**Kick-off: palletizing arm with case gripper**

Beverage packers still lift cases between pallets and conveyor by hand. They want a six-axis collaborative arm that works beside people without a fence, delivered with its gripper and a vision head. Volume is 300 a year. It is a premium product.

**Work**
- Payload is 20 kg on top of the gripper, at 1,700 mm from the shoulder axis to the tool face.
- The usual case holds 24 half-litre cans: 405 x 275 x 175 mm, about 13 kg, carton top. Cases stand side by side, so only their tops are free. They are carried upright.
- Speeds are 100°/s at base and elbow, 80°/s at the shoulder and 180°/s at the three wrist axes.
- It must return to a spot within 0.5 mm.
- The vision head must look at whichever pallet is being worked.

**Site**
- It bolts to our existing stand with four M16 bolts on a 310 mm square. To reach bottom and top layers, the shoulder axis should lie 800 to 1,000 mm above the stand.
- The cabinet gives 48 V DC, 1,500 W on average with short peaks, and 24 V DC for accessories. Compressed air is on site.
- The arm is sealed to IP54, for 0 to 45 °C.
- The tool face follows ISO 9409-1-50-4-M6.
- The arm alone, without pedestal and fittings, stays under 90 kg.

**Safety and service**
- The arm must feel contact with a person at any joint.
- When electricity fails or someone presses stop, neither arm nor case may drop.
- Any joint's drive must be exchangeable at the customer's with hand tools and a hoist.

**Our shop**
We are a robot builder with a general machine shop. Tooling has to pay back at a few hundred sets a year, and a small team of fitters builds every arm on benches.

# The design

### What the shoulder has to hold

The payload alone puts 20 kg x 9.81 x 1.70 m = 334 Nm on the shoulder. With the arm's own links and a 5.5 kg gripper I estimate 795 Nm at full stretch, and 308 Nm at the elbow. These two figures size the shoulder and elbow drives.

The wrist sees little while a case hangs upright, because its weight passes close to the bend axis. Turned level, the case's centre lies 121 + 247 + 88 = 456 mm from that axis, and 20 kg gives 89 Nm before the gripper's own weight.

### Spring or bigger gear at the shoulder

A counterbalance spring would let the shoulder use the elbow's 380 Nm drive. It would have to supply the other 415 Nm, which at a 60 mm lever is 6.9 kN, and do so on both sides of upright. That is a heavy mechanism in a barrel of 218 mm diameter that also carries the harness. I take a larger strain wave gear, size 50 at 160:1, which is to hold the load alone, at 1,530 Nm peak and 800 Nm lasting (690 Nm for its full life).

### An upper arm that stands aside

With the upper arm in the base axis's plane, the forearm would fold into it. I put the tube 212 mm to the side and bring the forearm back to within 10 mm of the base axis. The links are 845 and 734 mm, and 121 mm more to the tool face makes 1,700 mm. The forearm is S-shaped, so that the wrist's drive sits beside the wrist and the roll and bend axes still cross.

The tube tapers from 134 to 110 mm diameter. The full 795 Nm gives about 15 MPa through the screw holes of its lower spigot, and the 1,530 Nm peak 29 MPa. The holes' edges see up to three times as much, so the casting's fatigue life is still to be worked out. Both spigots are bonded, pinned and screwed radially.

### Three drives for six joints

One construction in three sizes limits what fitters must learn. The motor powers follow from lasting torque at full speed, through a gear I take as 70% efficient:

- Base and shoulder: 800 Nm at the base's 100°/s is 1,396 W. A 2,000 W motor delivers 1,400 W.
- Elbow: 380 Nm at 100°/s is 663 W. A 1,000 W motor delivers 700 W.
- Wrist axes: 87 Nm at 180°/s is 273 W. A 400 W motor delivers 280 W.

Spring-applied brakes of 8, 4 and 1.5 Nm hold 1,280, 640 and 150 Nm through the gears.

For contact sensing, motor current is the cheap choice, but gear friction hides a light touch. Each joint therefore has a spoked 7075 torque sensor between gear and output. A crossed roller bearing takes the tilting moments, so that the spokes feel mainly torque. A second encoder reads the output itself: 20 bits at 1.7 m is 0.01 mm.

Carriers, rear plates and output flanges are turned from 6061. Rotor shafts and wire tubes are 42CrMo4, ground where bearings and seals run. Gears, motors, bearings, brakes and encoders are bought.

### Joining links without a ring of screws

Screwing a link to its drive needs either a wide outside flange or a long reach through the casting. Instead, two clamp halves with a 15° flank wedge the rims of link and flange together. Two M6 screws at 6 Nm give about 60 kN at the large joints. Two 8 mm dowels on a 147 mm circle back them up: 5.4 kN each, or 108 MPa in shear, if they carry 800 Nm alone. At the 1,530 Nm peak they would press the cast link, which they enter by 8 mm, with 163 MPa, about its yield, so the clamp's share has to be worked out before release. A silicone ring stretches over the clamp and peels off for service.

### Housings and covers at 300 a year

Die-casting dies would not pay back. The seven housings and the tube are sand cast in A356 round single cores, then milled where something fits. Light housings have 5 mm walls and the shoulder and upper arm root 7 mm. Caps are ABS from simple two-plate moulds, since every cap tapers toward its top. Foam gaskets close them.

The base drive is longer than the base is high: it reaches about 23 mm below the foot. A turned riser plate with a 28 mm pocket forms the sealed floor and makes room for it.

### Picking a case by its top

Side clamps need gaps between cases, and there are none. Twelve bellows cups in four rows hold the carton. At 0.7 bar below ambient, a 39 mm opening gives 84 N, so twelve give 1,000 N against 196 N of payload. Each row has its own ejector; with one row lost, 750 N remain. That is for an airtight top; the vacuum and pull that the carton bears have to be tested at full speed. The supply valves are open without power, so the vacuum stays on while air lasts.

The cup plate hangs on four posts under an adapter plate. Perforated 2 mm sheet covers the ejectors, an ABS hood covers the camera, and a lattice bracket is screwed to one side.

### Pedestal and mast

The pedestal is a welded S235 column, 127 x 6 mm. At 1,530 Nm it sees about 23 MPa. It puts the shoulder 540 + 344 = 884 mm above the stand.

A mast on the floor would look at one fixed place and stand in the arm's way. Mine is strapped to the shoulder with steel bands, so it turns with the base axis and needs no holes in the casting.

### Cables and air

Power and data run from drive board to drive board through the hollow joints, in a 10 mm harness as far as the elbow and a 5 mm one beyond. The harness is clamped on both sides of each joint and twists between the clamps. That avoids slip rings, but asks for loose, fine-stranded cores. Air and camera leads run outside, with a 26 mm conduit and a 10 mm air tube.

### Building and servicing

Each drive is built and calibrated on the bench, then slid into its housing. The base gets its leads and floor on the bench too. The arm then grows from base to wrist, one clamp at a time, and plugs are reached through the cap openings. The tool flange has none, so its lead is plugged in before it goes on. The gripper goes on as one unit, and the two cups over its screws follow.

To exchange a drive, unplug its harness, peel off the ring, open the clamp, part the two links, pull the lip seal and undo the housing screws. The base drive's plugs face the riser plate, so the arm must first come off its pedestal.

### Check against the brief

- **Reach 1,700 mm:** met, 1,700 mm with the tool straight out. With a case held upright the arm reaches out 845 + 734 = 1,579 mm.
- **Payload 20 kg:** missed for a case held straight out, else to be tested. The static estimate of 795 Nm, with the load at the tool face, is just inside 800 Nm, but above the gear's life rating of about 690 Nm. A 20 kg case held straight out on the cups adds 20 x 9.81 x 0.335 m = 66 Nm and exceeds both. Constant work at full stretch will shorten its life. The controller therefore keeps held cases upright and the shoulder's mean torque under 690 Nm, at some cost in pace. The buyer has to be asked whether 20 kg held upright, to 1,579 mm, is enough; if not, the shoulder and the wrist's bend axis need bigger gears and motors.
- **Speeds:** to be tested. The base's drive has 4 W in hand at full torque.
- **Return within 0.5 mm:** to be tested; encoder resolution is no obstacle.
- **View of the pallet:** missed as mounted. The vision head's window looks 140° away from the arm's reach; turned half round on its four screws it looks 40° beside it, which is to be tested. Its underside is 1,310 mm above the stand, so it can't look down on higher layers. It must be aimed along the reach and downward, on taller posts whose height has to be worked out and whose sway on the steel bands has to be tested.
- **Stand bolts:** met, four 18 mm holes on a 310 mm square.
- **Shoulder height:** met, 884 mm.
- **1,500 W average:** to be tested. All motors at their rating would take 6,200 W, so that is for seconds only.
- **IP54 and 0 to 45 °C:** to be tested.
- **Tool face:** met, to ISO 9409-1-50-4-M6: four M6 on a 50 mm circle, 63 mm pilot, 6 mm pin.
- **Arm under 90 kg:** met, 79 kg; 135 kg with pedestal and fittings.
- **Contact sensing:** a sensor in all six joints; response to be tested. At 100°/s the tool face does 3 m/s, too fast to rely on touch, so two safety laser scanners must come with the arm; the model lacks them so far. They go at opposite corners of the stand, near the floor, and make the controller slow the arm near people. A stacked pallet hides whoever stands behind it, so over the pallets the arm always keeps to the slow speed, at some cost in pace. Their fields and the slow speed have to be worked out from stopping tests, and set before anyone works beside the arm.
- **No drop without electricity:** met for the arm's static load, by brakes: 1,280 Nm against 795 + 66 = 861 Nm at the shoulder, 640 against 374 Nm at the elbow, 150 against some 110 Nm at the wrist; how far it sinks when stopped at full speed is to be tested. Missed for the case: open valves hold it only while air lasts, and a power cut can stop the compressor too. A reservoir behind a non-return valve must feed the ejectors until the case is set down or propped; its volume has to be worked out.
- **Drive exchange:** to be tested, with the base drive the slowest.
- **Premium cost level and tooling payback:** not costed; both have to be before moulds are ordered.

Two limits remain. A 20 kg case turned level exceeds the wrist's 87 Nm lasting torque. The joints' full travel is also not usable with the outside hoses fitted, so the controller allows less. Whether that still covers pallets and conveyor must be worked out.

### Dropped cases, unseen people and unseen layers

The reservoir, the safety scanners and the vision head's new aim on taller posts aren't yet in the model that follows. All three hold up its release.

design.py (build123d, millimetres) builds the pieces and their assembly, and ends with product, the parts list, where each made piece names the folder of its shop programs. Its other words: bodies: what moves as one, the first standing still; joins: how the copies of a body hold; joints: a tree, each at 0 in the pose drawn; couples: gears, screws, belts and cables; cables: drawn only; order: each copy with the way it comes from, and how far; show: about six seconds of the product at work; stands: false if it is held, hung or bolted down; mounted: what a wall, door or bench holds; yearly: how many are made in a year; spec: the ratings, loads, sizes and flows of such a product; drives: what moves each axis; tools: tool points with their payload; unit: two parts of one bought reducer or screw. Part 1 of 4:

FILE: design.py
"""Six-axis collaborative palletizing arm, 20 kg at 1,700 mm, on a pedestal, with suction case gripper and camera mast."""

import math
from collections import defaultdict
from dataclasses import dataclass
from functools import cache

from build123d import *


# ================================================================ axes
# In each link's frame X is the way of reach, Y the upper arm's side, and Z runs along the link.
MOUNT_Z = 540
SHOULDER_Z, UPPER_ARM, FOREARM, WRIST = 344, 845, 734, 121
ELBOW_SIDE = 10
POSE = (-95, 51, 72, 0, 57, 0)  # from the upright pose
RANGES = (360, 125, 160, 360, 360, 360)
SPEEDS = (100, 80, 100, 180, 180, 180)

# Each housing's front face, along its axis from the link's origin.
J1_FACE, J2_FACE, J3_FACE, J4_FACE, J5_FACE, J6_FACE = 206, 137, 97, 175, 75, 74
GAP = 1  # between a housing and the joint ring that turns on it
HEAVY_SPLIT, LIGHT_SPLIT = 7.5, 6.5  # from a housing to the face of the next link, under the joint ring
RING_STRETCH = 0.015  # a joint ring's bore is this share smaller than its clamp, so that it grips when warm too

# ================================================================ skins
# Base: radius and height of its flare.
FOOT_R, FOOT_T, BASE_BORE_R = 138, 14, 104
BASE_FLARE = [(FOOT_R - 3, FOOT_T), (123, 27), (115, 52), (111.5, 90), (109.6, 145), (108, J1_FACE)]
FOOT_BOLT_R, FOOT_BOLTS, FOOT_DOWELS, FOOT_POCKET, FOOT_POCKET_TOP = 125, (45, 135, 225, 315), (20, 160), 32, 90
FOOT_SEAT_Z, FOOT_WASHER = 13.5, (13, 24, 2.5)  # spot faces; ISO 7089 M12
FLOOR_SCREW_R, FLOOR_SCREWS, FLOOR_O_RING, FLOOR_GROOVE = 120, (60, 180, 300), (215, 3), (2.3, 4)  # the riser is the base's sealed floor
FOOT_DOWEL, FOOT_DOWEL_OUT = (8, 20), 8
INLET_Z, INLET_R, INLET_ANGLE, INLET_THREAD = 33, 113, 90, 25
HYBRID_GRIP, HYBRID_R, HYBRID_L = 9, 17, 45  # the connectors for power and data

TUBE_Y, TUBE_FOOT, TUBE_TOP = 212, 172, 672
TUBE_R = (67, 55)  # at its foot and its top
COLLAR_Y, COLLAR_FOOT, COLLAR_TOP, COLLAR_R = 222, 126, 198, 83
ROOT_BOSS_H, SPIGOT_WALL, TUBE_DOWEL = 50, 12, (6, 14)  # the tube's socket under the collar; dowels set J3 parallel to J2
TUBE_CLIP_D, TUBE_CLIP_Z = 6.5, 30  # a harness clip in each of the tube's spigots

# A row is an oval section: centre y and z, half width in the YZ plane, half thickness along X, and its lean from +Z toward +Y.
SHOULDER_R = 109
SHOULDER_BARREL = [(0, J1_FACE + HEAVY_SPLIT - SHOULDER_Z, SHOULDER_R, SHOULDER_R, 0), (0, -60, SHOULDER_R, SHOULDER_R, 0), (0, 8, SHOULDER_R, SHOULDER_R, 0),
                   (0, 50, 105, 105, -7), (-3, 88, 92, 92, -15), (-7, 106, 78, 78, -18)]
SHOULDER_BRANCH = [(15, 0, 88, 96, 90), (65, 0, 102, 104, 90), (102, 0, 108, 108, 90), (J2_FACE - HEAVY_SPLIT, 0, 108, 108, 90)]
ROOT_BARREL = [(J2_FACE, 0, 108, 108, 90), (170, 0, 114, 114, 91), (215, 0, 118, 118, 96), (260, 0, 118, 119, 103), (300, 0, 115, 115, 110)]
ROOT_BRANCH = [(COLLAR_Y, 40, 62, 100, 0), (COLLAR_Y, 85, 74, 94, 0), (COLLAR_Y, COLLAR_FOOT, COLLAR_R, COLLAR_R, 0)]
ELBOW_BARREL = [(J3_FACE, 0, 83, 83, 90), (150, 0, 84, 84, 90), (220, 0, 83, 83, 90), (292, 0, 74, 74, 90)]
ELBOW_BRANCH = [(TUBE_Y, TUBE_TOP - UPPER_ARM, 63, 63, 0), (TUBE_Y, -125, 66, 67, 0), (206, -75, 69, 71, 0), (202, -20, 70, 74, 0)]
LINK_BARREL = [(-5, -84, 52, 52, 0), (-3, -50, 64, 64, 0), (-1, 5, 71, 72, 0), (0, 90, 69, 69, 0), (0, J4_FACE, 66, 66, 0)]
LINK_BRANCH = [(5, 0, 56, 62, 90), (40, 0, 70, 75, 90), (68, 0, 81, 82, 90), (J3_FACE - HEAVY_SPLIT - ELBOW_SIDE, 0, 83, 83, 90)]
FOREARM_BARREL = [(J5_FACE, 0, 66, 66, 90), (130, 0, 70, 70, 90), (190, 0, 69, 69, 90), (226, 0, 62, 62, 90), (248, 0, 52, 52, 90)]
FOREARM_BRANCH = [(0, J4_FACE + LIGHT_SPLIT - FOREARM, 66, 66, 0), (0, -530, 65, 65, 0), (5, -485, 62, 61, 10), (35, -416, 52, 52, 27), (97, -326, 43, 45, 35),
                  (146, -250, 40, 41, 26), (168, -186, 42, 40, 10), (164, -130, 56, 45, 0), (162, -80, 68, 51, 0), (162, -25, 71, 55, 0)]
WRIST_BARREL = [(-5, -72, 52, 52, 0), (-5, -35, 59, 60, 0), (-4, 5, 63, 65, 0), (-2, 45, 62, 63, 0), (0, J6_FACE, 60, 60, 0)]
WRIST_BRANCH = [(5, 0, 44, 50, 90), (35, 0, 54, 58, 90), (60, 0, 64, 65, 90), (J5_FACE - LIGHT_SPLIT, 0, 66, 66, 90)]
HEAVY_WALL, LIGHT_WALL = 7, 5
PILOT_BORE, WRIST_PILOT_BORE = 10, 7.5  # how far a link's bore goes on past its clamp; the wrist's stops short of J6's screws
STOCK, CORE_PRINT = 2.5, 35  # on machined faces of castings; how far a core stands out

# Caps, from their seam upward.
ROOT_CAP = [(0, 0, 115, 115, 0), (-9, 32, 104, 106, -3), (-21, 63, 86, 88, -10), (-31, 87, 64, 65, -17), (-35, 98, 40, 40, -20)]
ELBOW_CAP = [(0, 0, 74, 74, 0), (0, 22, 67, 67, 0), (0, 40, 53, 53, 0), (0, 49, 32, 32, 0)]
SMALL_CAP = [(0, 0, 52, 52, 0), (0, 9, 46, 46, 0), (0, 15, 38, 38, 0), (0, 18, 28, 28, 0)]
WRIST_CAP = [(0, 0, 52, 52, 0), (3, 17, 47, 47, 0), (7, 33, 40, 41, 0), (9, 41, 33, 34, 0), (10, 44, 24, 24, 0)]
TOP_CAP = [(0, 0, 72, 72, 0), (0, 3, 70, 70, 0), (0, 6, 65, 65, 0), (0, 8, 58, 58, 0), (0, 10, 44, 44, 0)]
CAP_WALL, CAP_EAR, GASKET_T, GASKET_SET, LIGHT_RING_T = 2.5, 3, 2, 1.35, 3  # closed-cell foam, squeezed by a third
GATE_RELIEF = (2, 8)  # depth and width of a gasket's notches: a cap is gated under the edge of a screw ear, outside the seal
GATE_ROOM, COLLAR_GATE, SCALLOP_D = 0.8, -90, 20  # height left free for a gate's stub; the collar's faces the shoulder, over a scallop in its seat

# ================================================================ fasteners and fits
PITCH = {2.5: 0.45, 3: 0.5, 4: 0.7, 5: 0.8, 6: 1, 8: 1.25, 10: 1.5, 12: 1.75}
CLEARANCE = {2.5: 2.9, 3: 3.4, 4: 4.5, 5: 5.5, 6: 6.6, 8: 9, 10: 11, 12: 13.5}
HEAD_D = {2.5: 4.5, 3: 5.5, 4: 7, 5: 8.5, 6: 10, 8: 13, 10: 16, 12: 18}
KEY_AF = {2.5: 2, 3: 2.5, 4: 3, 5: 4, 6: 5, 8: 6, 10: 8, 12: 10}
SLIP, TIGHT, SHRUNK, BEARING_TIGHT, SEAL_TIGHT = 0.02, 0.02, 0.045, 0.005, 0.15  # on the radius: pilots, press fits, stators, bearing seats, rubber
REGISTER, EASED = 0.01, 0.2  # on the radius: pilots that centre a gear on its bearing, and rims that centre nothing
LEAD_IN, EDGE_BREAK = 0.5, 0.4
# Cap screws are class 12.9. Faces that carry torque are put together free of grease, with anaerobic flange sealant.


# ================================================================ joint modules
@dataclass(eq=False)
class Module:
    """One size of joint drive. Z runs from the housing's front face toward its cap. Bolt circles are (thread, radius, screw length)."""

    name: str
    gear: int  # strain wave size
    ratio: int
    rated: int  # N m at the joint
    peak: int
    split: float
    flange_r: float  # the rims that the clamp draws together
    neck_r: float  # behind those rims
    pilot_r: float  # flange in link
    clamp_bolt: int
    clamp_torque: float  # N m on those screws
    link_dowel: int
    inner_bolts: tuple  # flange and sensor to the inner race
    inner_sink: float
    outer_bolts: tuple  # outer race and carrier to the housing
    outer_count: int
    race_screws: tuple  # outer race to carrier: thread and length
    hub_bolts: tuple  # sensor to flexspline
    hub_dowels: tuple
    hub_ring_t: float
    spline_bolts: tuple
    cam_bolts: tuple  # wave generator to shaft
    race_z: float
    spoke: tuple  # of the torque sensor: width, root radius, length of its slit
    race: tuple  # bore radius, outer radius, width
    rollers: tuple  # pitch radius, half diagonal, depth behind the race's front
    spline: tuple  # circular spline's radius and width
    cup: tuple  # flexspline's radius, length and pilot radius
    carrier: tuple  # flange thickness, cup wall, front wall, radius of the motor can
    motor: tuple  # stator radius, air gap radius, stack, end winding
    watts: int
    bearings: tuple  # rotor's front and rear, and wire tube's: name, bore, outside, width
    brake: tuple  # radius, length, N m
    tube: tuple  # wire tube's diameter and bore, and the outside of the seal on it
    bore_r: float  # of the rotor shaft
    encoder_seat: float
    post_r: float  # circle of the standoffs
    lead: tuple  # radius at which the motor lead leaves, its diameter
    sockets: tuple  # radius of the sockets at the board's rim and of the one for the centre harness, angle of the outer one
    plug: tuple  # harness and motor plugs: depth, width, height
    harness: tuple  # its diameter in the wire tube; radius and angle of its clamp over the board
    grams: dict

    def __post_init__(self):
        self.lip = (self.split - GAP - 0.5) / 2
        self.flange_rim, self.link_rim = self.lip + 0.5, self.lip + 1
        self.rim_r = self.race[0] - 2
        self.hub_r = self.hub_bolts[1] + HEAD_D[self.hub_bolts[0]] / 2 + 1
        self.web_z = HUB_Z - self.hub_ring_t - self.hub_bolts[0] - 0.5
        self.nose_z = self.web_z - FLANGE_WEB
        self.gauge_r = self.hub_r + 3.5
        self.cup_z = self.race_z + 2
        self.carrier_z = self.race_z + self.race[2]
        self.ledge_z = self.carrier_z + self.carrier[0]
        self.ledge_r = self.spline[0] + self.carrier[1] + 0.5
        self.wall_z = self.cup_z + self.cup[1]
        self.spline_z = self.wall_z - self.spline[1]
        self.shaft_z = self.spline_z + self.cam_bolts[2] / 2
        self.motor_z = self.wall_z + self.carrier[2]
        self.stack_z = self.motor_z + 1 + self.motor[3]
        self.plate_z = self.stack_z + self.motor[2] + self.motor[3] + 3
        self.brake_z = self.plate_z + REAR_PLATE_T
        self.rear_bearing_z = self.brake_z - BEARING_W
        self.ring_z = self.brake_z + self.brake[1] + 1
        self.encoder_z = self.ring_z + RING_T + HEAD_T
        self.output_ring_z = self.encoder_z + ENCODER_PLATE_T + HEAD_T
        self.board_z = self.encoder_z + ENCODER_PLATE_T + BOARD_POST
        self.board_r = self.post_r + 4.5
        self.bridge_z = self.board_z + BOARD_T + HARNESS_POST
        self.harness_z = self.bridge_z + BRIDGE_T + CUSHION + self.harness[0] / 2


SENSOR_Z, HUB_Z, FLANGE_WEB = 4, 7, 8  # front faces of the torque sensor's rim and hub
CLAMP_FLANK, CLAMP_PLAY, CLAMP_SLIT, CLAMP_SEAT, CLAMP_SCREW_L = 15, 0.7, 3, 11, 25
CLAMP_ROOT_R = 1.5  # in the groove's corners, beyond the rims
RACE_SPIGOT, SLIT_W, SHAFT_FLAT = 2.5, 4.5, 0.5
REAR_PLATE_T, BEARING_W, SEAL_W, LIP_SEAL_W, TUBE_SEAL_W, WAVE_WASHER_T = 5, 7, 4, 6, 7, 0.8
CORD_D, CORD_GROOVE, GAUGE_HOLE_D, GAUGE_LEAD_D = 1.5, (1.2, 2), 3, 0.8
SEAL_RAMP, SEAL_RISE, TUBE_SHOULDER = 15, 0.4, 0.6  # angle and least rise of the cones that lead a seal onto a wire tube, and the bearing's shoulder
RING_R, RING_T, RING_HUB, HEAD_T, RIDE_HEIGHT = 24.5, 7, (4.5, 5), 3, 0.6  # encoder rings, wall and length of their hubs, and read heads
OUTPUT_RING_T, ROTOR_RING_SCREWS = 8, (0, 90)
HUB_ROOM = 1  # kept free of parts under a drive board, round the output ring's hub, which turns there
HEAD_SCREWS = [(29, -5), (29, 5)]
ENCODER_PLATE_T, BOARD_POST, BOARD_T, SPACER_T = 4, 12, 1.6, 2
TORQUE_BOARD_R, TORQUE_BOARD_BORE_R, SMALL_BOARD_SCREW_R, SMALL_BOARD_SCREWS = 30, 13, 26.5, (30, 150, 270)
POSTS, PLATE_SCREWS, BRAKE_SCREWS = (60, 180, 300), (30, 150, 270), (80, 200, 320)
MOTOR_LEAD, BRAKE_LEAD, HEAD_ANGLE, ENCODER_LEADS = 104, 148, 240, (205, 275)
TORQUE_LEAD, WRIST_LEAD, AUX_LEAD, BOARD_CLOCK = 225, 270, 315, MOTOR_LEAD - 90
DOWEL_D, DOWEL_L, DOWEL_OUT = 4, 8, 4.5  # clocks a module in its housing
DOWEL_ROOM = 0.1  # in a casting that is lowered over dowels which stand in another piece
FLANGE_PLACES = [22.5 * (k + 0.5) for k in range(16)]
LINK_DOWELS, LINK_DOWEL_Z = (FLANGE_PLACES[0], FLANGE_PLACES[7]), -15.5  # not opposite, so a link goes on one way only
INNER_BOLTS = [a for a in FLANGE_PLACES if a not in LINK_DOWELS]
HUB_BOLTS, HUB_DOWELS, SPLINE_COUNT = [45 * (k + 0.5) for k in range(8)], (45, 225), 16
BRIDGE_POSTS, BRIDGE_H, BRIDGE_T, BRIDGE_W = [(0, -42), (0, 42)], 40, 2, 40  # holds the coupler on J1's flange
SIGNAL_PLUG, POWER_SOCKETS = (4, 8, 4.5), {"outer": 2, "centre": 2, "wrist": 2, "motor": 3}
SIGNAL_PINS = {"brake": 4, "aux": 5, "rotor encoder": 6, "output encoder": 7}  # JST SH; no two alike, so a lead fits its own socket only
HEAVY_HARNESS_D, LIGHT_HARNESS_D, TOOL_LEAD_D = 10, 5, 3
HARNESS_POST, HARNESS_BRIDGE_W, HARNESS_CLAMP_W, CUSHION, CLAMP_EAR_T = 20, 8, 7, 2, 1
BUSH_L, BUSH_WALL = 9, 1  # in both mouths of a wire tube
SINK_R, SINK_FOOT, SINK_FLOOR, PAD_T = (57, 62), (73, 4), (16, 4.5), 0.5  # heat sink: its wall; radius and thickness of its foot; bore and thickness of its floor
SINK_SCREWS, SINK_BOARD_SCREWS = (60, 120, 180, 300), (20, (80, 122))
SINK_WINDOWS, SINK_WINDOW_R, SINK_CORNER_R = [(192, 290), (307, 382)], 20.5, 5.5  # from and to, in degrees: for encoder leads and socket pins
SINK_NOTCHES = [(MOTOR_LEAD, 40.5, 30), (BRAKE_LEAD, 45.5, 14)]  # angle, inner radius, width
TORQUE_PLUG = Rot(0, 0, 90) * Pos(20, 0, BOARD_T)

# Bolt circles and pilots of the gears are those of the catalogue's cup sets 50, 40 and 25. The motors give the rated torque at full speed through a gear of 70%.
LARGE = Module("Large", gear=50, ratio=160, rated=800, peak=1530, split=HEAVY_SPLIT, flange_r=88, neck_r=84, pilot_r=64, clamp_bolt=6, clamp_torque=6, link_dowel=8,
               inner_bolts=(8, 73.5, 25), inner_sink=8.5, outer_bolts=(6, 95, 45), outer_count=16, race_screws=(4, 30), hub_bolts=(12, 30, 30), hub_dowels=(6, 34, 20), hub_ring_t=3,
               spline_bolts=(8, 75, 35), cam_bolts=(5, 20, 16), race_z=15, spoke=(36, 5, 12), race=(66, 102, 25), rollers=(82, 5, 18), spline=(85, 22), cup=(63.5, 64, 20),
               carrier=(6, 3, 15, 70.5), motor=(63.5, 42, 32, 5), watts=2000, bearings=(("6810", 50, 65, 7), ("6809", 45, 58, 7), ("6704", 20, 27, 4)), brake=(46, 17, 8),
               tube=(25, 17, 52), bore_r=13.5, encoder_seat=32, post_r=51, lead=(50, 7), sockets=(48, 37.5, -36), plug=(12, 24, 20), harness=(HEAVY_HARNESS_D, 36.5, 120),
               grams=dict(spline=1350, cup=750, cam=1150, stator=2150, rotor=740, brake=520, disc=70, inner=1450, outer=2000))
MEDIUM = Module("Medium", gear=40, ratio=160, rated=380, peak=840, split=HEAVY_SPLIT, flange_r=68, neck_r=64.5, pilot_r=50, clamp_bolt=5, clamp_torque=3.4, link_dowel=6,
                inner_bolts=(6, 57.5, 20), inner_sink=8, outer_bolts=(5, 74, 40), outer_count=16, race_screws=(4, 25), hub_bolts=(10, 25, 25), hub_dowels=(5, 28, 16), hub_ring_t=3,
                spline_bolts=(6, 60, 30), cam_bolts=(4, 17.25, 12), race_z=13, spoke=(30, 4, 9), race=(52.5, 79, 21), rollers=(64, 4, 15), spline=(67.5, 16), cup=(51, 53, 16),
                carrier=(6, 2, 14, 55.5), motor=(47, 31, 32, 5), watts=1000, bearings=(("6808", 40, 52, 7), ("6807", 35, 47, 7), ("6704", 20, 27, 4)), brake=(38, 17, 4),
                tube=(25, 17, 47), bore_r=13.5, encoder_seat=32, post_r=51, lead=(42, 5), sockets=LARGE.sockets, plug=LARGE.plug, harness=(LIGHT_HARNESS_D, 25.5, 120),
                grams=dict(spline=680, cup=400, cam=660, stator=1020, rotor=355, brake=360, disc=45, inner=700, outer=970))
SMALL = Module("Small", gear=25, ratio=100, rated=87, peak=204, split=LIGHT_SPLIT, flange_r=45, neck_r=42, pilot_r=32.5, clamp_bolt=4, clamp_torque=1.7, link_dowel=4,
               inner_bolts=(4, 37, 20), inner_sink=4.5, outer_bolts=(4, 50.5, 30), outer_count=12, race_screws=(3, 20), hub_bolts=(6, 15, 20), hub_dowels=(3, 17, 12), hub_ring_t=2,
               spline_bolts=(4, 37.5, 20), cam_bolts=(3, 12.5, 10), race_z=12, spoke=(14, 3.5, 6), race=(33, 55, 16), rollers=(41, 3.5, 11), spline=(42.5, 10), cup=(31.75, 37, 10),
               carrier=(5, 2.5, 13, 41), motor=(34, 22, 24, 4), watts=400, bearings=(("6806", 30, 42, 7), ("6805", 25, 37, 7), ("6702", 15, 21, 4)), brake=(27, 14, 1.5),
               tube=(17, 12, 32), bore_r=9, encoder_seat=22, post_r=31, lead=(30, 3), sockets=(29.5, 30, -34), plug=(7, 14, 9), harness=(LIGHT_HARNESS_D, 15.5, 0),
               grams=dict(spline=170, cup=100, cam=175, stator=410, rotor=140, brake=150, disc=20, inner=275, outer=435))

# ================================================================ tool flange: ISO 9409-1-50-4-M6
ISO_CIRCLE_R, ISO_PILOT_R, ISO_RECESS_R, ISO_DEPTH, ISO_PIN_D, ISO_PIN, ISO_BOLTS = 25, 31.5, 15.75, 6, 6, 45, (0, 90, 180, 270)
TOOL_R, TOOL_NOSE_R, TOOL_FLOOR = 60, 48, -15
TOOL_BACK = J6_FACE + LIGHT_SPLIT - WRIST
TOOL_SOCKETS, TOOL_SOCKET_Z, TOOL_SOCKET_R = (20, 70), -24, 50
TOOL_BOARD_R, TOOL_BOARD_SCREWS, TOOL_PLUG_R, TOOL_INLET = 31, (45, 135, 240), 23, 165
TOOL_BOARD_AT = Pos(0, 0, TOOL_FLOOR - SPACER_T) * Rot(180, 0, 0)
TOOL_PLUGS = [Rot(0, 0, -angle) * Pos(TOOL_PLUG_R, 0, BOARD_T) for angle in (TOOL_INLET, *TOOL_SOCKETS)]

# ================================================================ gripper, Z from the flange face toward the case
GRIP_Y = 38  # the cage's centre lies beside the flange
ADAPTER_SIZE, ADAPTER_Y, ADAPTER_Z, ADAPTER_PILOT_R = (112, 182), 50, (-4, 8), ISO_PILOT_R + 0.03
HOOD_SIZE, HOOD_Y, HOOD_WALL, HOOD_DRAFT = (109, 175), 52, 2.5, 1
CAGE_SIZE, CAGE_Z, PANEL_T, DECK_T, CUP_PLATE_T = (162, 216), (86, 187), 2, 8, 20
CUP_PLATE_Z = CAGE_Z[1] - CUP_PLATE_T
POST_D, POST_AT = 12, [(-41, -12), (41, -12), (-20, 88), (41, 88)]
CUP_PITCH, CUP_R, BARB_R, CUP_Z, CASE_Z = 50, 22, 5.3, 210, 247
CUP_ROWS = [GRIP_Y + CUP_PITCH * (k - 1.5) for k in range(4)]
CUP_AT = [(CUP_PITCH * k, y) for y in CUP_ROWS for k in (-1, 0, 1)]
G18_D, G18_PITCH = 9.73, 0.907  # G1/8
GALLERY_Z = CUP_PLATE_Z + 6.5
EJECTOR_SIZE, EJECTOR_PORT_X = (84, 12, 48), ISO_CIRCLE_R / 2  # narrow, so that the tool screws pass between them
EJECTOR_SCREWS = [(EJECTOR_PORT_X, side * 14) for side in (-1, 1)]
PANEL_SCREW_Z = (CAGE_Z[0] + DECK_T / 2, CAGE_Z[1] - 6)
LONG_PANEL_SCREWS, SHORT_PANEL_SCREWS = (-95, 95), (-66, 66)
# The lattice bracket, in the near panel's frame; a slot is x, y, length, width, angle.
FIN_T, FIN_OUTLINE = 4, [(214, 3), (214, 217), (10, 77), (10, 45)]
FIN_SCREWS = (LONG_PANEL_SCREWS[1], 55)
FIN_SLOTS = [*((200, y, 12, 7, 90) for y in (22, 42, 62)), *((192, y, 26, 8, 40) for y in range(92, 190, 24)), (125, 35, 38, 8, -12), (148, 128, 26, 10, 90),
             *((x, 66, 14, 6, 50) for x in (178, 152, 128, 104, 78)), *((x, 94, 20, 7, 40) for x in (164, 138)), (168, 122, 14, 6, 40), (166, 160, 16, 7, 40), (116, 106, 24, 6, 40),
             (118, 132, 24, 6, 40), (84, 108, 24, 6, 40), (52, 62, 14, 6, 90), (170, 32, 12, 6, 0)]
CAMERA_SIZE, CAMERA_AT, WINDOW_Z = (20, 94, 31), (-40, 80), 25
HOOD_BULGE, HOOD_BULGE_AT, HOOD_BLEND = (150, 98, 38), (-3, 96), 2
HOOD_RIM_Z = CAGE_Z[0] - GATE_ROOM  # the hood hangs on its lugs; its rim and gate stand clear of the deck
ADAPTER_WAY, GROMMET_R = (30, 118), (10, 12, 14.5)  # bore, groove and lips
TIE_POST_AT, TIE_POST_L, TIE_HOLE_Z, TIE_ANGLE = (-27, 101), 32, 19, 47
FILTER_Y, FILTER_R, FILTER_Z, FILTER_FOOT = -54, 40, 28, 14
MANIFOLD_X, MANIFOLD_SIZE = 68, (16, 170, 18)
HOOD_SCREWS = [(-44, 12), (44, 12), (44, 64), (-12, 129)]
CASE_SIZE = (275, 405, 175)

# ================================================================ pedestal, mast and hose guard
FLOOR_PLATE, PLATE_T, TOP_PLATE_R, RISER_T = 360, 20, 150, 36
ANCHORS = [(x, y) for x in (-155, 155) for y in (-155, 155)]
VENT_R = 45  # two holes in each plate, inside the column: they hold it on the mill, and vent and drain the weldment
COLUMN_D, COLUMN_WALL, GUSSET, GUSSET_T = 127, 6, (80, 100), 8
STRUT_W, REGULATOR_ANGLE, REGULATOR_Z = 14, 225, 430
COLUMN_TOP = MOUNT_Z - RISER_T - PLATE_T
MAST_ANGLE, MAST_X, MAST_Z, MAST_POST, MAST_PLATE_T = 230, 315, (-101, 420), 30, 6
MAST_POST_WALL, BRACKET_T, BRACE_TOP = 2, 12, 262
POST_PLUG = (3, 12)  # head and shank of the plug in a post's lower end
ARM_COVER, ARM_COVER_AT, ARM_COVER_SCREWS = (166, 86, 2), (204, -64), [(x, z) for x in (-68, 68) for z in (-22, 22)]
SADDLE_T, SADDLE_SPAN, SADDLE_Z = 4, 60, (-123, 2)
BAND_W, BAND_T, BAND_Z, BAND_Y, BRANCH_BAND_W = 12, 0.8, (-117, -6), 117, 9  # each lies on the casting, beside the joint ring
WORM_HOUSING = (8, 22)
SENSOR_HEAD, HEAD_PLATE, SENSOR_SCREWS = (150, 170, 130), (110, 130), [(x, y) for x in (-42, 42) for y in (-52, 52)]
GUARD_Y, GUARD_Z, GUARD_R, GUARD_W, GUARD_T, GUARD_SWEEP = (208, 368), 96, 94, 50, 6, 165
GUARD_BOSS_Y, GUARD_BOSS_R, GUARD_BOSS_H = 238, 22, 25
ELBOW_BAND_Y, ELBOW_BAND_LEAN, ELBOW_WORM = 276, 7, (76, 16)  # the worm housing's radius and angle
BLANKING_ANGLE, BLANKING_Z = 20, (205, 219)  # two screws at the tube's foot
STRAPS_Z, STRAP_W = (262, 505), 22
CONDUIT_D, AIR_D = 26, 10
SLANT_BAND_Y, SLANT_BAND_LEAN, SLANT_WORM_AT = 38, 26, (84, 67, 60)


# ================================================================ features that many pieces share
BOTTOM, TOP = (Align.CENTER, Align.CENTER, Align.MIN), (Align.CENTER, Align.CENTER, Align.MAX)
FLIP = Rot(180, 0, 0)


def polar(r, angle):
    return r * math.cos(math.radians(angle)), r * math.sin(math.radians(angle))


def spaced(count, start=0):
    return [start + 360 * k / count for k in range(count)]


def facing(points, z, way=1):
    """Places on a face at height z whose own Z points out of that face: up for way 1, down for -1."""
    return [Pos(x, y, z) * (Rot() if way > 0 else FLIP) for x, y in points]


def bolt_circle(r, angles, z, way=1):
    return facing([polar(r, a) for a in angles], z, way)


def radial(r, angles, z):
    return [Rot(0, 0, a) * Pos(r, 0, z) * Rot(0, 90, 0) for a in angles]


def moved(frame, places):
    return [frame * place for place in places]


@dataclass
class Holes:
    """A pattern of like holes; each place is a mouth."""

    name: str
    places: list
    d: float
    depth: float
    through: bool = True
    thread: float = 0
    pitch: float = 0
    thread_depth: float = 0
    reamed: bool = False
    sink_d: float = 0
    sink: float = 0
    cone_d: float = 0

    @property
    def seats(self):
        return [place * Pos(0, 0, -self.sink) for place in self.places]


def clear(name, places, m, depth, sink=0):
    return Holes(name, places, CLEARANCE[m], depth, sink_d=HEAD_D[m] + (1 if m > 4 else 0.5), sink=sink)


def countersunk(name, places, m, depth, sink):
    return Holes(name, places, CLEARANCE[m], depth, sink=sink, cone_d=2.24 * m + 2 * sink)


def tapped(name, places, m, depth, through=False, pitch=0, **more):
    pitch = pitch or PITCH[m]
    return Holes(name, places, round(m - pitch, 1), depth if through else depth + 2 * pitch, through, m, pitch, depth, **more)


def reamed(name, places, d, depth, through=False):
    return Holes(name, places, d, depth, through, reamed=True)


def cutters(*patterns):
    for holes in patterns:
        steps = [(d / 2, depth) for d, depth in ((holes.sink_d, holes.sink), (holes.thread, holes.thread_depth), (holes.d, holes.depth)) if depth]
        if holes.reamed and not holes.through:
            steps.append((holes.d / 2 - 0.1, holes.depth + 0.6))
        outline, top = [(0, 0.5)], 0.5
        if holes.cone_d:
            outline, top = [*outline, (holes.cone_d / 2 + 0.1, top), (holes.cone_d / 2 + 0.1, 0.1)], (holes.d - holes.cone_d) / 2
        for r, depth in steps:
            if -depth < top:
                outline += [(r, top), (r, -depth)]
                top = -depth
        cutter = Solid.revolve(half_section([*outline, (0, top)]), 360, Axis.Z)
        yield from (place * cutter for place in holes.places)


def drill(*patterns):
    if patterns:
        add(list(cutters(*patterns)), mode=Mode.SUBTRACT, clean=False)


def chamfered(profile):
    """The corners (r, z) of a turned profile; a third figure on a corner is its chamfer."""
    points = []
    for k, corner in enumerate(profile):
        if len(corner) == 2:
            points.append(corner)
            continue
        for other in (profile[k - 1], profile[(k + 1) % len(profile)]):
            share = corner[2] / math.dist(corner[:2], other[:2])
            points.append(tuple(c + (o - c) * share for c, o in zip(corner[:2], other[:2])))
    return points


def half_section(profile):
    return Face(Wire.make_polygon([(r, 0, z) for r, z in chamfered(profile)]))


def turn(profile, at=Location(), mode=Mode.ADD):
    revolve(at * half_section(profile), Axis.Z.located(at), mode=mode)


def ring(r0, r1, z0, z1):
    return [(r0, z0), (r1, z0), (r1, z1), (r0, z1)]


def turned(profile, *patterns):
    with BuildPart() as piece:
        turn(profile)
        drill(*patterns)
    return piece.part


def edges_broken(blank, *patterns):
    with BuildPart() as piece:
        add(blank)
        chamfer(piece.faces().filter_by(Plane.XY).edges(), EDGE_BREAK)
        drill(*patterns)
    return piece.part


def notch(r, width, z0, z1, angles, mode=Mode.SUBTRACT):
    """Drafted pockets, open outward, whose round ends are centred on the circle r."""
    grown = width + 2 * (z1 - z0) * math.tan(math.radians(1.5))
    with BuildSketch(Plane.XY.offset(z0)) as floor:
        SlotCenterToCenter(40, width)
    with BuildSketch(Plane.XY.offset(z1)) as mouth:
        SlotCenterToCenter(40, grown)
    for angle in angles:
        at = Rot(0, 0, angle) * Pos(r + 20, 0, 0)
        loft([at * floor.sketch.face(), at * mouth.sketch.face()], ruled=True, mode=mode)


# ================================================================ lofts
def row_plane(row):
    y, z, _, _, lean = row
    return Plane((0, y, z), x_dir=(1, 0, 0), z_dir=(0, math.sin(math.radians(lean)), math.cos(math.radians(lean))))


def even(rows):
    """Rows at even steps, on curves that pass through the given ones and never overshoot them."""
    steps = [math.dist(a[:3], b[:3]) for a, b in zip(rows, rows[1:])]
    rates = [[(v - u) / h for u, v in zip(a, b)] for a, b, h in zip(rows, rows[1:], steps)]
    slopes = [rates[0], *([2 * p * q / (p + q) if p * q > 0 else 0 for p, q in zip(a, b)] for a, b in zip(rates, rates[1:])), rates[-1]]
    out, count = [], 2 * len(rows)
    for i in range(count - 1):
        s, k = i * sum(steps) / (count - 1), 0
        while s > steps[k]:
            s, k = s - steps[k], k + 1
        t, h = s / steps[k], steps[k]
        out.append([(1 + 2 * t) * (1 - t) ** 2 * a + t * (1 - t) ** 2 * h * p + t * t * (3 - 2 * t) * b + t * t * (t - 1) * h * q
                    for a, b, p, q in zip(rows[k], rows[k + 1], slopes[k], slopes[k + 1])])
    return [*out, rows[-1]]


def sections(rows, wall=0, seam=1):
    """The ovals of a skin, or with a wall those of the room inside it; seam is the side on which each oval starts."""
    faces = []
    for row in even(rows):
        turns = [math.radians(30 * k) for k in range(12)]
        points = [Vector(-seam * (row[3] - wall) * math.sin(t), seam * (row[2] - wall) * math.cos(t)) for t in turns]
        faces.append(row_plane(row) * Face(Wire([Edge.make_spline(points, periodic=True, parameters=list(range(13)))])))
    return faces


# ================================================================ castings
@dataclass
class Opening:
    """A machined end of a casting; its Z points into the casting."""

    name: str
    at: Location
    outer_r: float
    bores: list  # machined steps: radius, depth
    neck: tuple  # the cored way behind them: radius, depth
    holes: list
    rebate: tuple = ()  # machined outside: radius, depth
    side_holes: Holes = None
    groove: tuple = ()  # at the rebate's floor: radius, width


def end_of(rows, last):
    return row_plane(rows[-1]).location * FLIP if last else row_plane(rows[0]).location


def module_seat(m, at, outer_r):
    size, r, length = m.outer_bolts
    grip = length - (m.ledge_z - m.race_z - LEAD_IN)
    threads = tapped("module screws", moved(at, bolt_circle(r, spaced(m.outer_count, 180 / m.outer_count), m.ledge_z, -1)), size, grip + 1.5 * PITCH[size])
    depth = m.ledge_z + round(threads.depth)
    dowel = reamed("module dowel", moved(at, bolt_circle(r, [0], m.ledge_z, -1)), DOWEL_D + DOWEL_ROOM, DOWEL_OUT + 1)
    return Opening("module seat", at, outer_r, [(m.race[1], m.ledge_z), (m.ledge_r, depth + 4)], (m.ledge_r - STOCK, depth), [threads, dowel])


def flange_socket(m, at, outer_r, bored=PILOT_BORE):
    """Takes the pilot and dowels of a module's output flange, and has a rim for the clamp that draws the two together."""
    groove = (m.neck_r, m.lip + 0.5)
    depth = m.link_rim + groove[1]
    dowels = reamed("dowels", moved(at, bolt_circle(m.inner_bolts[1], [-a for a in LINK_DOWELS], 0, -1)), m.link_dowel + DOWEL_ROOM, 1 - LINK_DOWEL_Z - m.split)
    return Opening("flange socket", at, outer_r, [(m.pilot_r, depth + bored)], (m.pilot_r - 3, depth + bored - 4), [dowels], (m.flange_r, depth), groove=groove)


def tube_socket(at, outer_r, r, depth, size):
    screws = countersunk("tube screws", moved(at, radial(r + 16, spaced(12, 15), depth / 2)), size, 17, 3)
    dowel = reamed("tube dowel", moved(at, bolt_circle(r - SPIGOT_WALL / 2, [0], depth + 1, -1)), TUBE_DOWEL[0] + DOWEL_ROOM, TUBE_DOWEL[1] / 2)
    return Opening("tube socket", at, outer_r, [(r, depth + 1)], (r - SPIGOT_WALL, depth + 13), [dowel], (), screws)


def cap_rim(at, outer_r, screw_r, count):
    threads = tapped("cap screws", moved(at, bolt_circle(screw_r, spaced(count, 180 / count), 0, -1)), 3, 8)
    return Opening("cap rim", at, outer_r, [], (screw_r - 5, 9), [threads])


def clocked(at, angle):
    return at * Rot(0, 0, angle)


# Each seat is turned so that its module's harness plug looks toward the cable's way; each socket so that it meets the flange's dowels.
BASE_SEAT = module_seat(LARGE, clocked(Pos(0, 0, J1_FACE) * FLIP, -INLET_ANGLE - LARGE.sockets[2]), BASE_FLARE[-1][0])
SHOULDER_FOOT = flange_socket(LARGE, clocked(end_of(SHOULDER_BARREL, False), 150), 108)
SHOULDER_SOCKET = flange_socket(LARGE, clocked(end_of(SHOULDER_BRANCH, True), 30), 108)
SHOULDER_RIM = cap_rim(end_of(SHOULDER_BARREL, True), SHOULDER_BARREL[-1][2], TOP_CAP[0][2] - 5, 4)
ROOT_SEAT = module_seat(LARGE, clocked(end_of(ROOT_BARREL, False), -90), ROOT_BARREL[0][2])
ROOT_RIM = cap_rim(end_of(ROOT_BARREL, True), ROOT_CAP[0][2], ROOT_CAP[0][2] - 5, 4)
ROOT_SOCKET = tube_socket(Pos(0, TUBE_Y, TUBE_FOOT) * FLIP, TUBE_R[0], 54, 44, 8)
ELBOW_SEAT = module_seat(MEDIUM, clocked(end_of(ELBOW_BARREL, False), 90), ELBOW_BARREL[0][2])
ELBOW_RIM = cap_rim(end_of(ELBOW_BARREL, True), ELBOW_CAP[0][2], ELBOW_CAP[0][2] - 5, 4)
ELBOW_SOCKET = tube_socket(end_of(ELBOW_BRANCH, False), ELBOW_BRANCH[0][2], 50, 38, 6)
GUARD_SCREWS = facing([(0, GUARD_BOSS_Y - 11), (0, GUARD_BOSS_Y + 11)], GUARD_Z)
GUARD_PAD = Opening("guard pad", Pos(0, GUARD_BOSS_Y, GUARD_Z) * FLIP, GUARD_BOSS_R, [], (), [tapped("guard screws", GUARD_SCREWS, 4, 9.5)])
LINK_SEAT = module_seat(SMALL, clocked(end_of(LINK_BARREL, True), -90 - SMALL.sockets[2]), LINK_BARREL[-1][2])
LINK_RIM = cap_rim(end_of(LINK_BARREL, False), SMALL_CAP[0][2], SMALL_CAP[0][2] - 5, 4)
LINK_SOCKET = flange_socket(MEDIUM, end_of(LINK_BRANCH, True), LINK_BRANCH[-1][2])
FOREARM_SEAT = module_seat(SMALL, clocked(end_of(FOREARM_BARREL, False), 90 - SMALL.sockets[2]), FOREARM_BARREL[0][2])
FOREARM_RIM = cap_rim(end_of(FOREARM_BARREL, True), SMALL_CAP[0][2], SMALL_CAP[0][2] - 5, 4)
FOREARM_SOCKET = flange_socket(SMALL, clocked(end_of(FOREARM_BRANCH, False), 90), FOREARM_BRANCH[0][2])
WRIST_SEAT = module_seat(SMALL, clocked(end_of(WRIST_BARREL, True), 40 - SMALL.sockets[2]), WRIST_BARREL[-1][2])
WRIST_RIM = cap_rim(end_of(WRIST_BARREL, False), WRIST_CAP[0][2], WRIST_CAP[0][2] - 5, 4)
WRIST_SOCKET = flange_socket(SMALL, clocked(end_of(WRIST_BRANCH, True), -30), WRIST_BRANCH[-1][2], WRIST_PILOT_BORE)
TOOL_SOCKET = flange_socket(SMALL, clocked(Pos(0, 0, TOOL_BACK), -40), TOOL_R)


@dataclass(eq=False)
class Casting:
    """A barrel and a branch that blend into each other. seams: the side of each loft that faces away from the blend."""

    barrel: list
    branch: list
    seams: tuple
    blend: float
    wall: float
    barrel_ends: list
    branch_end: Opening


SHOULDER = Casting(SHOULDER_BARREL, SHOULDER_BRANCH, (-1, -1), 3, HEAVY_WALL, [SHOULDER_FOOT, SHOULDER_RIM], SHOULDER_SOCKET)
ROOT = Casting(ROOT_BARREL, ROOT_BRANCH, (1, 1), 5, HEAVY_WALL, [ROOT_SEAT, ROOT_RIM], ROOT_SOCKET)
ELBOW = Casting(ELBOW_BARREL, ELBOW_BRANCH, (-1, 1), 15, HEAVY_WALL - 1, [ELBOW_SEAT, ELBOW_RIM], ELBOW_SOCKET)
LINK = Casting(LINK_BARREL, LINK_BRANCH, (-1, -1), 8, LIGHT_WALL, [LINK_SEAT, LINK_RIM], LINK_SOCKET)
FOREARM_CASTING = Casting(FOREARM_BARREL, FOREARM_BRANCH, (-1, 1), 15, LIGHT_WALL, [FOREARM_SEAT, FOREARM_RIM], FOREARM_SOCKET)
WRIST_CASTING = Casting(WRIST_BARREL, WRIST_BRANCH, (-1, 1), 6, LIGHT_WALL, [WRIST_SEAT, WRIST_RIM], WRIST_SOCKET)


@cache
def skin(casting):
    with BuildPart() as body:
        loft(sections(casting.barrel, seam=casting.seams[0]))
        loft(sections(casting.branch, seam=casting.seams[1]))
        barrel, branch = body.faces().filter_by(lambda face: not face.is_planar)
        fillet([edge for edge in barrel.edges() if any(edge.is_same(other) for other in branch.edges())], casting.blend)
    return body.part


def thicken_wall(opening):
    """Takes from the room what leaves a full flange at the opening, tapering into the wall."""
    r, depth = opening.neck
    wide = opening.outer_r + 30
    turn([(0, -5), (wide, -5), (wide, depth + 0.6 * (wide - r)), (r - 5, depth - 3), (0, depth - 3)], opening.at, Mode.SUBTRACT)


def core_way(opening):
    """The cored way through an opening, with stock on its bores and a print outside."""
    steps = [(r - STOCK, depth - STOCK) for r, depth in opening.bores[:1]] + [(opening.neck[0], opening.neck[1] + 3)]
    outline, top = [(0, -CORE_PRINT)], -CORE_PRINT
    for r, depth in steps:
        outline += [(r, top), (r, depth)]
        top = depth
    turn([*outline, (0, top)], opening.at)


@cache
def room(casting):
    with BuildPart() as branch:
        loft(sections(casting.branch, casting.wall, casting.seams[1]))
        thicken_wall(casting.branch_end)
        for end in casting.barrel_ends:
            kept_r = end.bores[0][0] + casting.wall if end.bores else end.outer_r + 20
            turn(ring(0, kept_r, -5, end.neck[1] + 5), end.at, Mode.SUBTRACT)
    with BuildPart() as core:
        loft(sections(casting.barrel, casting.wall, casting.seams[0]))
        for end in casting.barrel_ends:
            thicken_wall(end)
        add(branch.part)
        for end in (*casting.barrel_ends, casting.branch_end):
            core_way(end)
    return core.part


def undercut(socket):
    (r, depth), (neck_r, width) = socket.rebate, socket.groove
    return [(r, depth - width), (neck_r, depth - width), (neck_r, depth)]


def machine(*openings):
    """Bores and rebates first, then the holes. The skin's edge round each bore is broken on the mill by EDGE_BREAK, and drawn sharp"""
    cuts = []
    for opening in openings:
        if opening.bores:
            outline, top = [(0, -1), (opening.bores[0][0] + LEAD_IN + 1, -1)], LEAD_IN
            for r, depth in opening.bores:
                outline += [(r, top), (r, depth)]
                top = depth
            cuts.append((opening.at, [*outline, (0, top)]))
        if opening.rebate:
            cuts.append((opening.at, [(opening.outer_r + 6, -1), (opening.rebate[0], -1), *undercut(opening), (opening.outer_r + 6, opening.rebate[1])]))
    add([at * Solid.revolve(half_section(profile), 360, Axis.Z) for at, profile in cuts], mode=Mode.SUBTRACT, clean=False)
    drill(*(holes for opening in openings for holes in (*opening.holes, opening.side_holes) if holes))


def housing(casting, *bosses):
    with BuildPart() as piece:
        add(skin(casting))
        for boss, height in bosses:
            turn(ring(0, boss.outer_r, 0, height), boss.at)
        add(room(casting), mode=Mode.SUBTRACT)
        machine(*casting.barrel_ends, casting.branch_end, *(boss for boss, _ in bosses if boss is not casting.branch_end))
    return piece.part


FOOT_HOLES = clear("foot bolts", bolt_circle(FOOT_BOLT_R, FOOT_BOLTS, 0, -1), 12, FOOT_T + 1)
FOOT_DOWEL_HOLES = reamed("foot dowels", bolt_circle(FOOT_BOLT_R, FOOT_DOWELS, 0, -1), FOOT_DOWEL[0] + DOWEL_ROOM, FOOT_DOWEL_OUT + 2)
FLOOR_THREADS = tapped("floor screws", bolt_circle(FLOOR_SCREW_R, FLOOR_SCREWS, 0, -1), 6, 13.5)
FOOT_SEATS = Holes("washer seats", bolt_circle(FOOT_BOLT_R, FOOT_BOLTS, FOOT_POCKET_TOP), 0, 0, sink_d=FOOT_WASHER[1] + 1, sink=FOOT_POCKET_TOP - FOOT_SEAT_Z)
INLET_HOLE = tapped("connector", radial(FOOT_R, [INLET_ANGLE], INLET_Z), INLET_THREAD, FOOT_R - BASE_BORE_R + 3, True, 1.5, sink_d=2 * HYBRID_R + 2, sink=FOOT_R - INLET_R)
BASE_FOOT = Opening("foot", Location(), FOOT_R, [], (BASE_BORE_R, 10), [FOOT_HOLES, FOOT_DOWEL_HOLES, FLOOR_THREADS])


@cache
def base_skin():
    with BuildPart() as body:
        with BuildSketch(Plane.XZ):
            with BuildLine():
                Polyline(BASE_FLARE[-1], (0, J1_FACE), (0, 0), (FOOT_R, 0), (FOOT_R - 0.4, FOOT_T - 2), BASE_FLARE[0])
                Spline(*BASE_FLARE)
            make_face()
        revolve(axis=Axis.Z)
        notch(FOOT_BOLT_R + 5.5, FOOT_POCKET, FOOT_T + 0.5, FOOT_POCKET_TOP, FOOT_BOLTS)
    return body.part


@cache
def base_room():
    with BuildPart() as core:
        turn([(0, -CORE_PRINT), (BASE_BORE_R + 0.6, -CORE_PRINT), (BASE_BORE_R - 3, 170), (0, 170)])
        thicken_wall(BASE_SEAT)
        core_way(BASE_SEAT)
    return core.part


def make_base():
    with BuildPart() as piece:
        add(base_skin())
        add(base_room(), mode=Mode.SUBTRACT)
        machine(BASE_SEAT, BASE_FOOT)
        drill(INLET_HOLE, FOOT_SEATS)
    return piece.part


def make_shoulder():
    return housing(SHOULDER)


SCALLOP_AT = Pos(0, COLLAR_Y, COLLAR_FOOT - GATE_ROOM) * Rot(0, 0, COLLAR_GATE) * Pos(COLLAR_R - CAP_WALL + SCALLOP_D / 2, 0)


def make_upper_arm_root():
    """The stub of the collar's gate stands free in a scallop, which the bead of silicone fills."""
    casting = housing(ROOT, (ROOT_SOCKET, ROOT_BOSS_H))
    with BuildPart() as piece:
        add(casting)
        with Locations(SCALLOP_AT):
            Cylinder(SCALLOP_D / 2, 2 * GATE_ROOM, align=BOTTOM, mode=Mode.SUBTRACT)
    return piece.part


def make_elbow_housing():
    return housing(ELBOW, (GUARD_PAD, GUARD_BOSS_H))


def make_elbow_link():
    return housing(LINK)


def make_forearm():
    return housing(FOREARM_CASTING)


def make_wrist_housing():
    return housing(WRIST_CASTING)

def tube_spigot(socket, at, outer_r, size):
    r, depth = socket.bores[0][0], socket.bores[0][1] - 1
    end = at * Pos(0, 0, -depth)
    threads = tapped("tube screws", moved(end, radial(r, spaced(12, 15), depth / 2)), size, SPIGOT_WALL + 1, through=True)
    dowel = reamed("tube dowel", moved(end, bolt_circle(r - SPIGOT_WALL / 2, [0], 0, -1)), TUBE_DOWEL[0], TUBE_DOWEL[1] / 2)
    return Opening("spigot", end, outer_r, [], (r - SPIGOT_WALL, depth + 4), [dowel], (r - SLIP, depth), threads)


TUBE_LENGTH = TUBE_TOP - TUBE_FOOT
TUBE_ENDS = [tube_spigot(ROOT_SOCKET, Location(), TUBE_R[0], 8), tube_spigot(ELBOW_SOCKET, Pos(0, 0, TUBE_LENGTH) * FLIP, TUBE_R[1], 6)]
TUBE_CLIP_HOLES = Holes("harness clips", [end.at * radial(end.rebate[0], [angle], TUBE_CLIP_Z)[0] for end, angle in zip(TUBE_ENDS, (90, -90))], TUBE_CLIP_D, SPIGOT_WALL + 1)


def tube_radius(z):
    return TUBE_R[0] + (TUBE_R[1] - TUBE_R[0]) * (z - TUBE_FOOT) / TUBE_LENGTH


BLANKING_THREADS = tapped("hose bracket threads", [place for z in BLANKING_Z for place in radial(tube_radius(z - 4), [BLANKING_ANGLE], z - TUBE_FOOT)], 4, 9, through=True)


def tube_profiles():
    """The tube's outside, and its bore as cored."""
    (r0, low), (r1, high) = (end.rebate for end in TUBE_ENDS)
    (b0, _), (b1, _) = (end.neck for end in TUBE_ENDS)
    top = TUBE_LENGTH + high
    outside = [(0, -low), (r0, -low, LEAD_IN), (r0, 0), (TUBE_R[0], 0), (TUBE_R[1], TUBE_LENGTH), (r1, TUBE_LENGTH), (r1, top, LEAD_IN), (0, top)]
    bore = [(0, -low - CORE_PRINT), (b0, -low - CORE_PRINT), (b0, 4), (TUBE_R[0] - 7, 32), (TUBE_R[1] - 5, TUBE_LENGTH - 24), (b1, TUBE_LENGTH - 4), (b1, top + CORE_PRINT), (0, top + CORE_PRINT)]
    return outside, bore


def make_upper_arm_tube():
    outside, bore = tube_profiles()
    with BuildPart() as piece:
        turn(outside)
        turn(bore, mode=Mode.SUBTRACT)
        drill(TUBE_CLIP_HOLES, BLANKING_THREADS, *(holes for end in TUBE_ENDS for holes in (*end.holes, end.side_holes)))
    return piece.part


# ================================================================ caps, gaskets, joint rings and the clamps under them
def inside_of(rows):
    """A cap's rows, moved in by its wall."""
    inner = []
    for k, (y, z, a, b, lean) in enumerate(rows):
        low, high = rows[max(k - 1, 0)], rows[min(k + 1, len(rows) - 1)]
        slope = math.atan2(low[3] - high[3], high[1] - low[1])
        across, down = CAP_WALL * math.cos(slope), CAP_WALL * math.sin(slope)
        inner.append((y, z - down, a - across, b - across, lean))
    return inner


def cap_screws(rows):
    return clear("cap screws", bolt_circle(rows[0][2] - 5, spaced(4, 45), CAP_EAR), 3, CAP_EAR + 1)


def cap_outside(rows):
    with BuildPart() as body:
        loft(sections(rows))
        notch(rows[0][2] - 5, 7, CAP_EAR, rows[-1][1] + 20, spaced(4, 45))
    return body.part


def cap_room(rows):
    with BuildPart() as body:
        loft(sections(inside_of(rows)))
        notch(rows[0][2] - 5, 11, -3, rows[-1][1] + 20, spaced(4, 45))
    return body.part


def cap(rows, *patterns):
    with BuildPart() as piece:
        add(cap_outside(rows))
        add(cap_room(rows), mode=Mode.SUBTRACT)
        drill(cap_screws(rows), *patterns)
    return piece.part


KEYPAD_AT = Pos(0, *WRIST_CAP[-1][:2])
KEYPAD_HOLE = Holes("keypad lead", [KEYPAD_AT], 10, CAP_WALL + 1)  # passes the lead's plug


def make_shoulder_cap():
    return cap(TOP_CAP)


def make_root_cap():
    return cap(ROOT_CAP)


def make_elbow_cap():
    return cap(ELBOW_CAP)


def make_small_cap():
    return cap(SMALL_CAP)


def make_wrist_cap():
    return cap(WRIST_CAP, KEYPAD_HOLE)


def collar_cone(wall=0):
    with BuildPart() as body:
        with BuildSketch():
            Circle(COLLAR_R - wall)
        with BuildSketch(Plane((0, TUBE_Y - COLLAR_Y, COLLAR_TOP - COLLAR_FOOT))):
            Circle(TUBE_R[0] + CAP_WALL - wall)
        loft()
    return body.part


def make_tube_collar():
    with BuildPart() as piece:
        add(collar_cone())
        add(collar_cone(CAP_WALL), mode=Mode.SUBTRACT)
    return piece.part


def flat_ring(rows, outer_r, thickness):
    with BuildPart() as piece:
        with BuildSketch():
            Circle(outer_r)
            Circle(rows[0][2] - 10, mode=Mode.SUBTRACT)
            with PolarLocations(rows[0][2] - 5, 4, 45):
                Circle(CLEARANCE[3] / 2, mode=Mode.SUBTRACT)
        extrude(amount=thickness)
    return piece.part


def cap_gasket(rows, outer_r):
    """Notched at all four screws, so that the stub of the cap's gate stands free whichever way round the two go on."""
    blank, (depth, width) = flat_ring(rows, outer_r, GASKET_T), GATE_RELIEF
    with BuildPart() as piece:
        add(blank)
        with BuildSketch():
            with PolarLocations(rows[0][2] - depth, 4, 45):
                RectangleRounded(width, width, 1, align=(Align.MIN, Align.CENTER))
        extrude(amount=GASKET_T, mode=Mode.SUBTRACT)
    return piece.part


def make_light_ring():
    return flat_ring(TOP_CAP, SHOULDER_RIM.outer_r - 1, LIGHT_RING_T)


def make_light_gasket():
    return cap_gasket(TOP_CAP, TOP_CAP[0][2] + 2)


def make_root_gasket():
    return cap_gasket(ROOT_CAP, ROOT_RIM.outer_r)


def make_elbow_gasket():
    return cap_gasket(ELBOW_CAP, ELBOW_RIM.outer_r)


def make_small_gasket():
    return cap_gasket(SMALL_CAP, LINK_RIM.outer_r)


def joint_ring_profile(m, socket):
    """As moulded, before it is stretched over the clamp."""
    r, width = socket.outer_r - 2, m.split - GAP + socket.rebate[1]
    bore = round(r * (1 - RING_STRETCH), 1)
    return [(bore, 0), (r + 2.5, 0, 0.6), (r + 2.5, width, 0.6), (bore, width)]


def make_large_joint_ring():
    return turned(joint_ring_profile(LARGE, SHOULDER_FOOT))


def make_medium_joint_ring():
    return turned(joint_ring_profile(MEDIUM, LINK_SOCKET))


def make_small_joint_ring():
    return turned(joint_ring_profile(SMALL, WRIST_SOCKET))


def make_tool_joint_ring():
    return turned(joint_ring_profile(SMALL, TOOL_SOCKET))


def rim_thickness(m, r):
    """The output flange's rim is a wedge."""
    return m.flange_rim + (m.flange_r - r) * math.tan(math.radians(CLAMP_FLANK))


def clamp_blank(m, socket):
    bore, r, front, back = m.neck_r + CLAMP_PLAY, socket.outer_r - 2, GAP - m.split, m.link_rim + m.lip
    return [(bore, front), (r, front, LEAD_IN), (r, back, LEAD_IN), (bore, back)]


def clamp_groove(m):
    bore, floor = m.neck_r + CLAMP_PLAY, m.flange_r + CLAMP_ROOT_R
    return [(bore, m.link_rim), (floor, m.link_rim), (floor, -rim_thickness(m, floor)), (bore, -rim_thickness(m, bore))]


def clamp_holes(m, socket):
    size, x, mouth = m.clamp_bolt, m.flange_r + m.clamp_bolt + 1.5, round(0.7 * socket.outer_r)
    return [clear("clamp screw", [Pos(x, mouth) * Rot(-90, 0, 0)], size, mouth - CLAMP_SLIT / 2 + 0.5, mouth - CLAMP_SEAT),
            tapped("clamp thread", [Pos(-x, CLAMP_SLIT / 2) * Rot(90, 0, 0)], size, CLAMP_SCREW_L - CLAMP_SEAT + 0.5)]


def clamp_window(screw):
    """Opens the head's counterbore outward, where it would leave a feather edge."""
    x, mouth, _ = screw.places[0].position
    with BuildSketch(Plane.YZ.offset(x)) as window:
        with Locations((mouth - screw.sink / 2 + 0.5, 0)):
            SlotOverall(screw.sink, screw.sink_d - 0.5)
    return window.sketch.face()


def clamp_half(m, socket):
    """Two halves, drawn shut by two screws, wedge the rims of link and flange together with some ten times a screw's pull: 60, 40 and 25 kN at the stated torque"""
    screw, thread = clamp_holes(m, socket)
    window = clamp_window(screw)
    with BuildPart() as piece:
        with BuildSketch(Plane.XZ) as section:
            Polygon(*chamfered(clamp_blank(m, socket) + clamp_groove(m)), align=None)
            fillet(section.vertices().filter_by_position(Axis.X, m.flange_r, m.flange_r + 2 * CLAMP_ROOT_R), CLAMP_ROOT_R)
        revolve(axis=Axis.Z)
        split(bisect_by=Plane.ZX.offset(CLAMP_SLIT / 2))
        drill(screw, thread)
        extrude(window, 20, mode=Mode.SUBTRACT)
    return piece.part


def make_large_clamp_half():
    return clamp_half(LARGE, SHOULDER_FOOT)


def make_medium_clamp_half():
    return clamp_half(MEDIUM, LINK_SOCKET)


def make_small_clamp_half():
    return clamp_half(SMALL, WRIST_SOCKET)


def make_tool_clamp_half():
    return clamp_half(SMALL, TOOL_SOCKET)


# ================================================================ joint modules: made pieces
def outer_angles(m):
    return spaced(m.outer_count, 180 / m.outer_count)


def race_screw_places(m, z):
    """Midway between housing screws."""
    return bolt_circle(m.outer_bolts[1], spaced(4, 360 / m.outer_count), z, -1)


def can_screw_r(m):
    return (m.motor[0] + m.carrier[3]) / 2


def carrier_profile(m):
    """One bore centres the circular spline and the outer race's spigot. The front bearing floats in its seat, on the wave washer."""
    (_, bore, outside, _), can_r, stator_r, floor_z = m.bearings[0], m.carrier[3], m.motor[0], m.motor_z - BEARING_W - WAVE_WASHER_T
    rim_r, cup_r, seat_r, seal_r, lip_r = m.race[1] - EASED, m.ledge_r - 0.5, outside / 2 + BEARING_TIGHT, bore / 2 + 6, bore / 2 + 4
    return [(m.spline[0], m.carrier_z, LEAD_IN), (rim_r, m.carrier_z, LEAD_IN), (rim_r, m.ledge_z, LEAD_IN), (cup_r, m.ledge_z), (cup_r, m.motor_z, 1), (can_r, m.motor_z),
            (can_r, m.plate_z, LEAD_IN), (stator_r, m.plate_z, LEAD_IN), (stator_r, m.stack_z), (stator_r - 1.5, m.stack_z), (stator_r - 1.5, m.motor_z),
            (seat_r, m.motor_z, LEAD_IN), (seat_r, floor_z), (lip_r, floor_z), (lip_r, m.wall_z + SEAL_W),
            (seal_r, m.wall_z + SEAL_W), (seal_r, m.wall_z, LEAD_IN), (m.spline[0], m.wall_z)]


def carrier_holes(m):
    size, r, length = m.spline_bolts
    through = r - size / 2 > m.carrier[3]
    depth = m.carrier[2] + 0.5 if through else length - m.spline[1] + 1.5
    return [clear("housing screws", bolt_circle(m.outer_bolts[1], outer_angles(m), m.carrier_z, -1), m.outer_bolts[0], m.carrier[0] + 0.5),
            reamed("housing dowel", bolt_circle(m.outer_bolts[1], [0], m.carrier_z, -1), DOWEL_D, m.carrier[0] + 0.5, through=True),
            tapped("circular spline", bolt_circle(r, spaced(SPLINE_COUNT), m.wall_z, -1), size, depth, through),
            tapped("outer race", race_screw_places(m, m.carrier_z), m.race_screws[0], m.carrier[0] + 0.5, through=True),
            tapped("rear plate", bolt_circle(can_screw_r(m), PLATE_SCREWS + SINK_SCREWS * (m is LARGE), m.plate_z), 3, 8)]
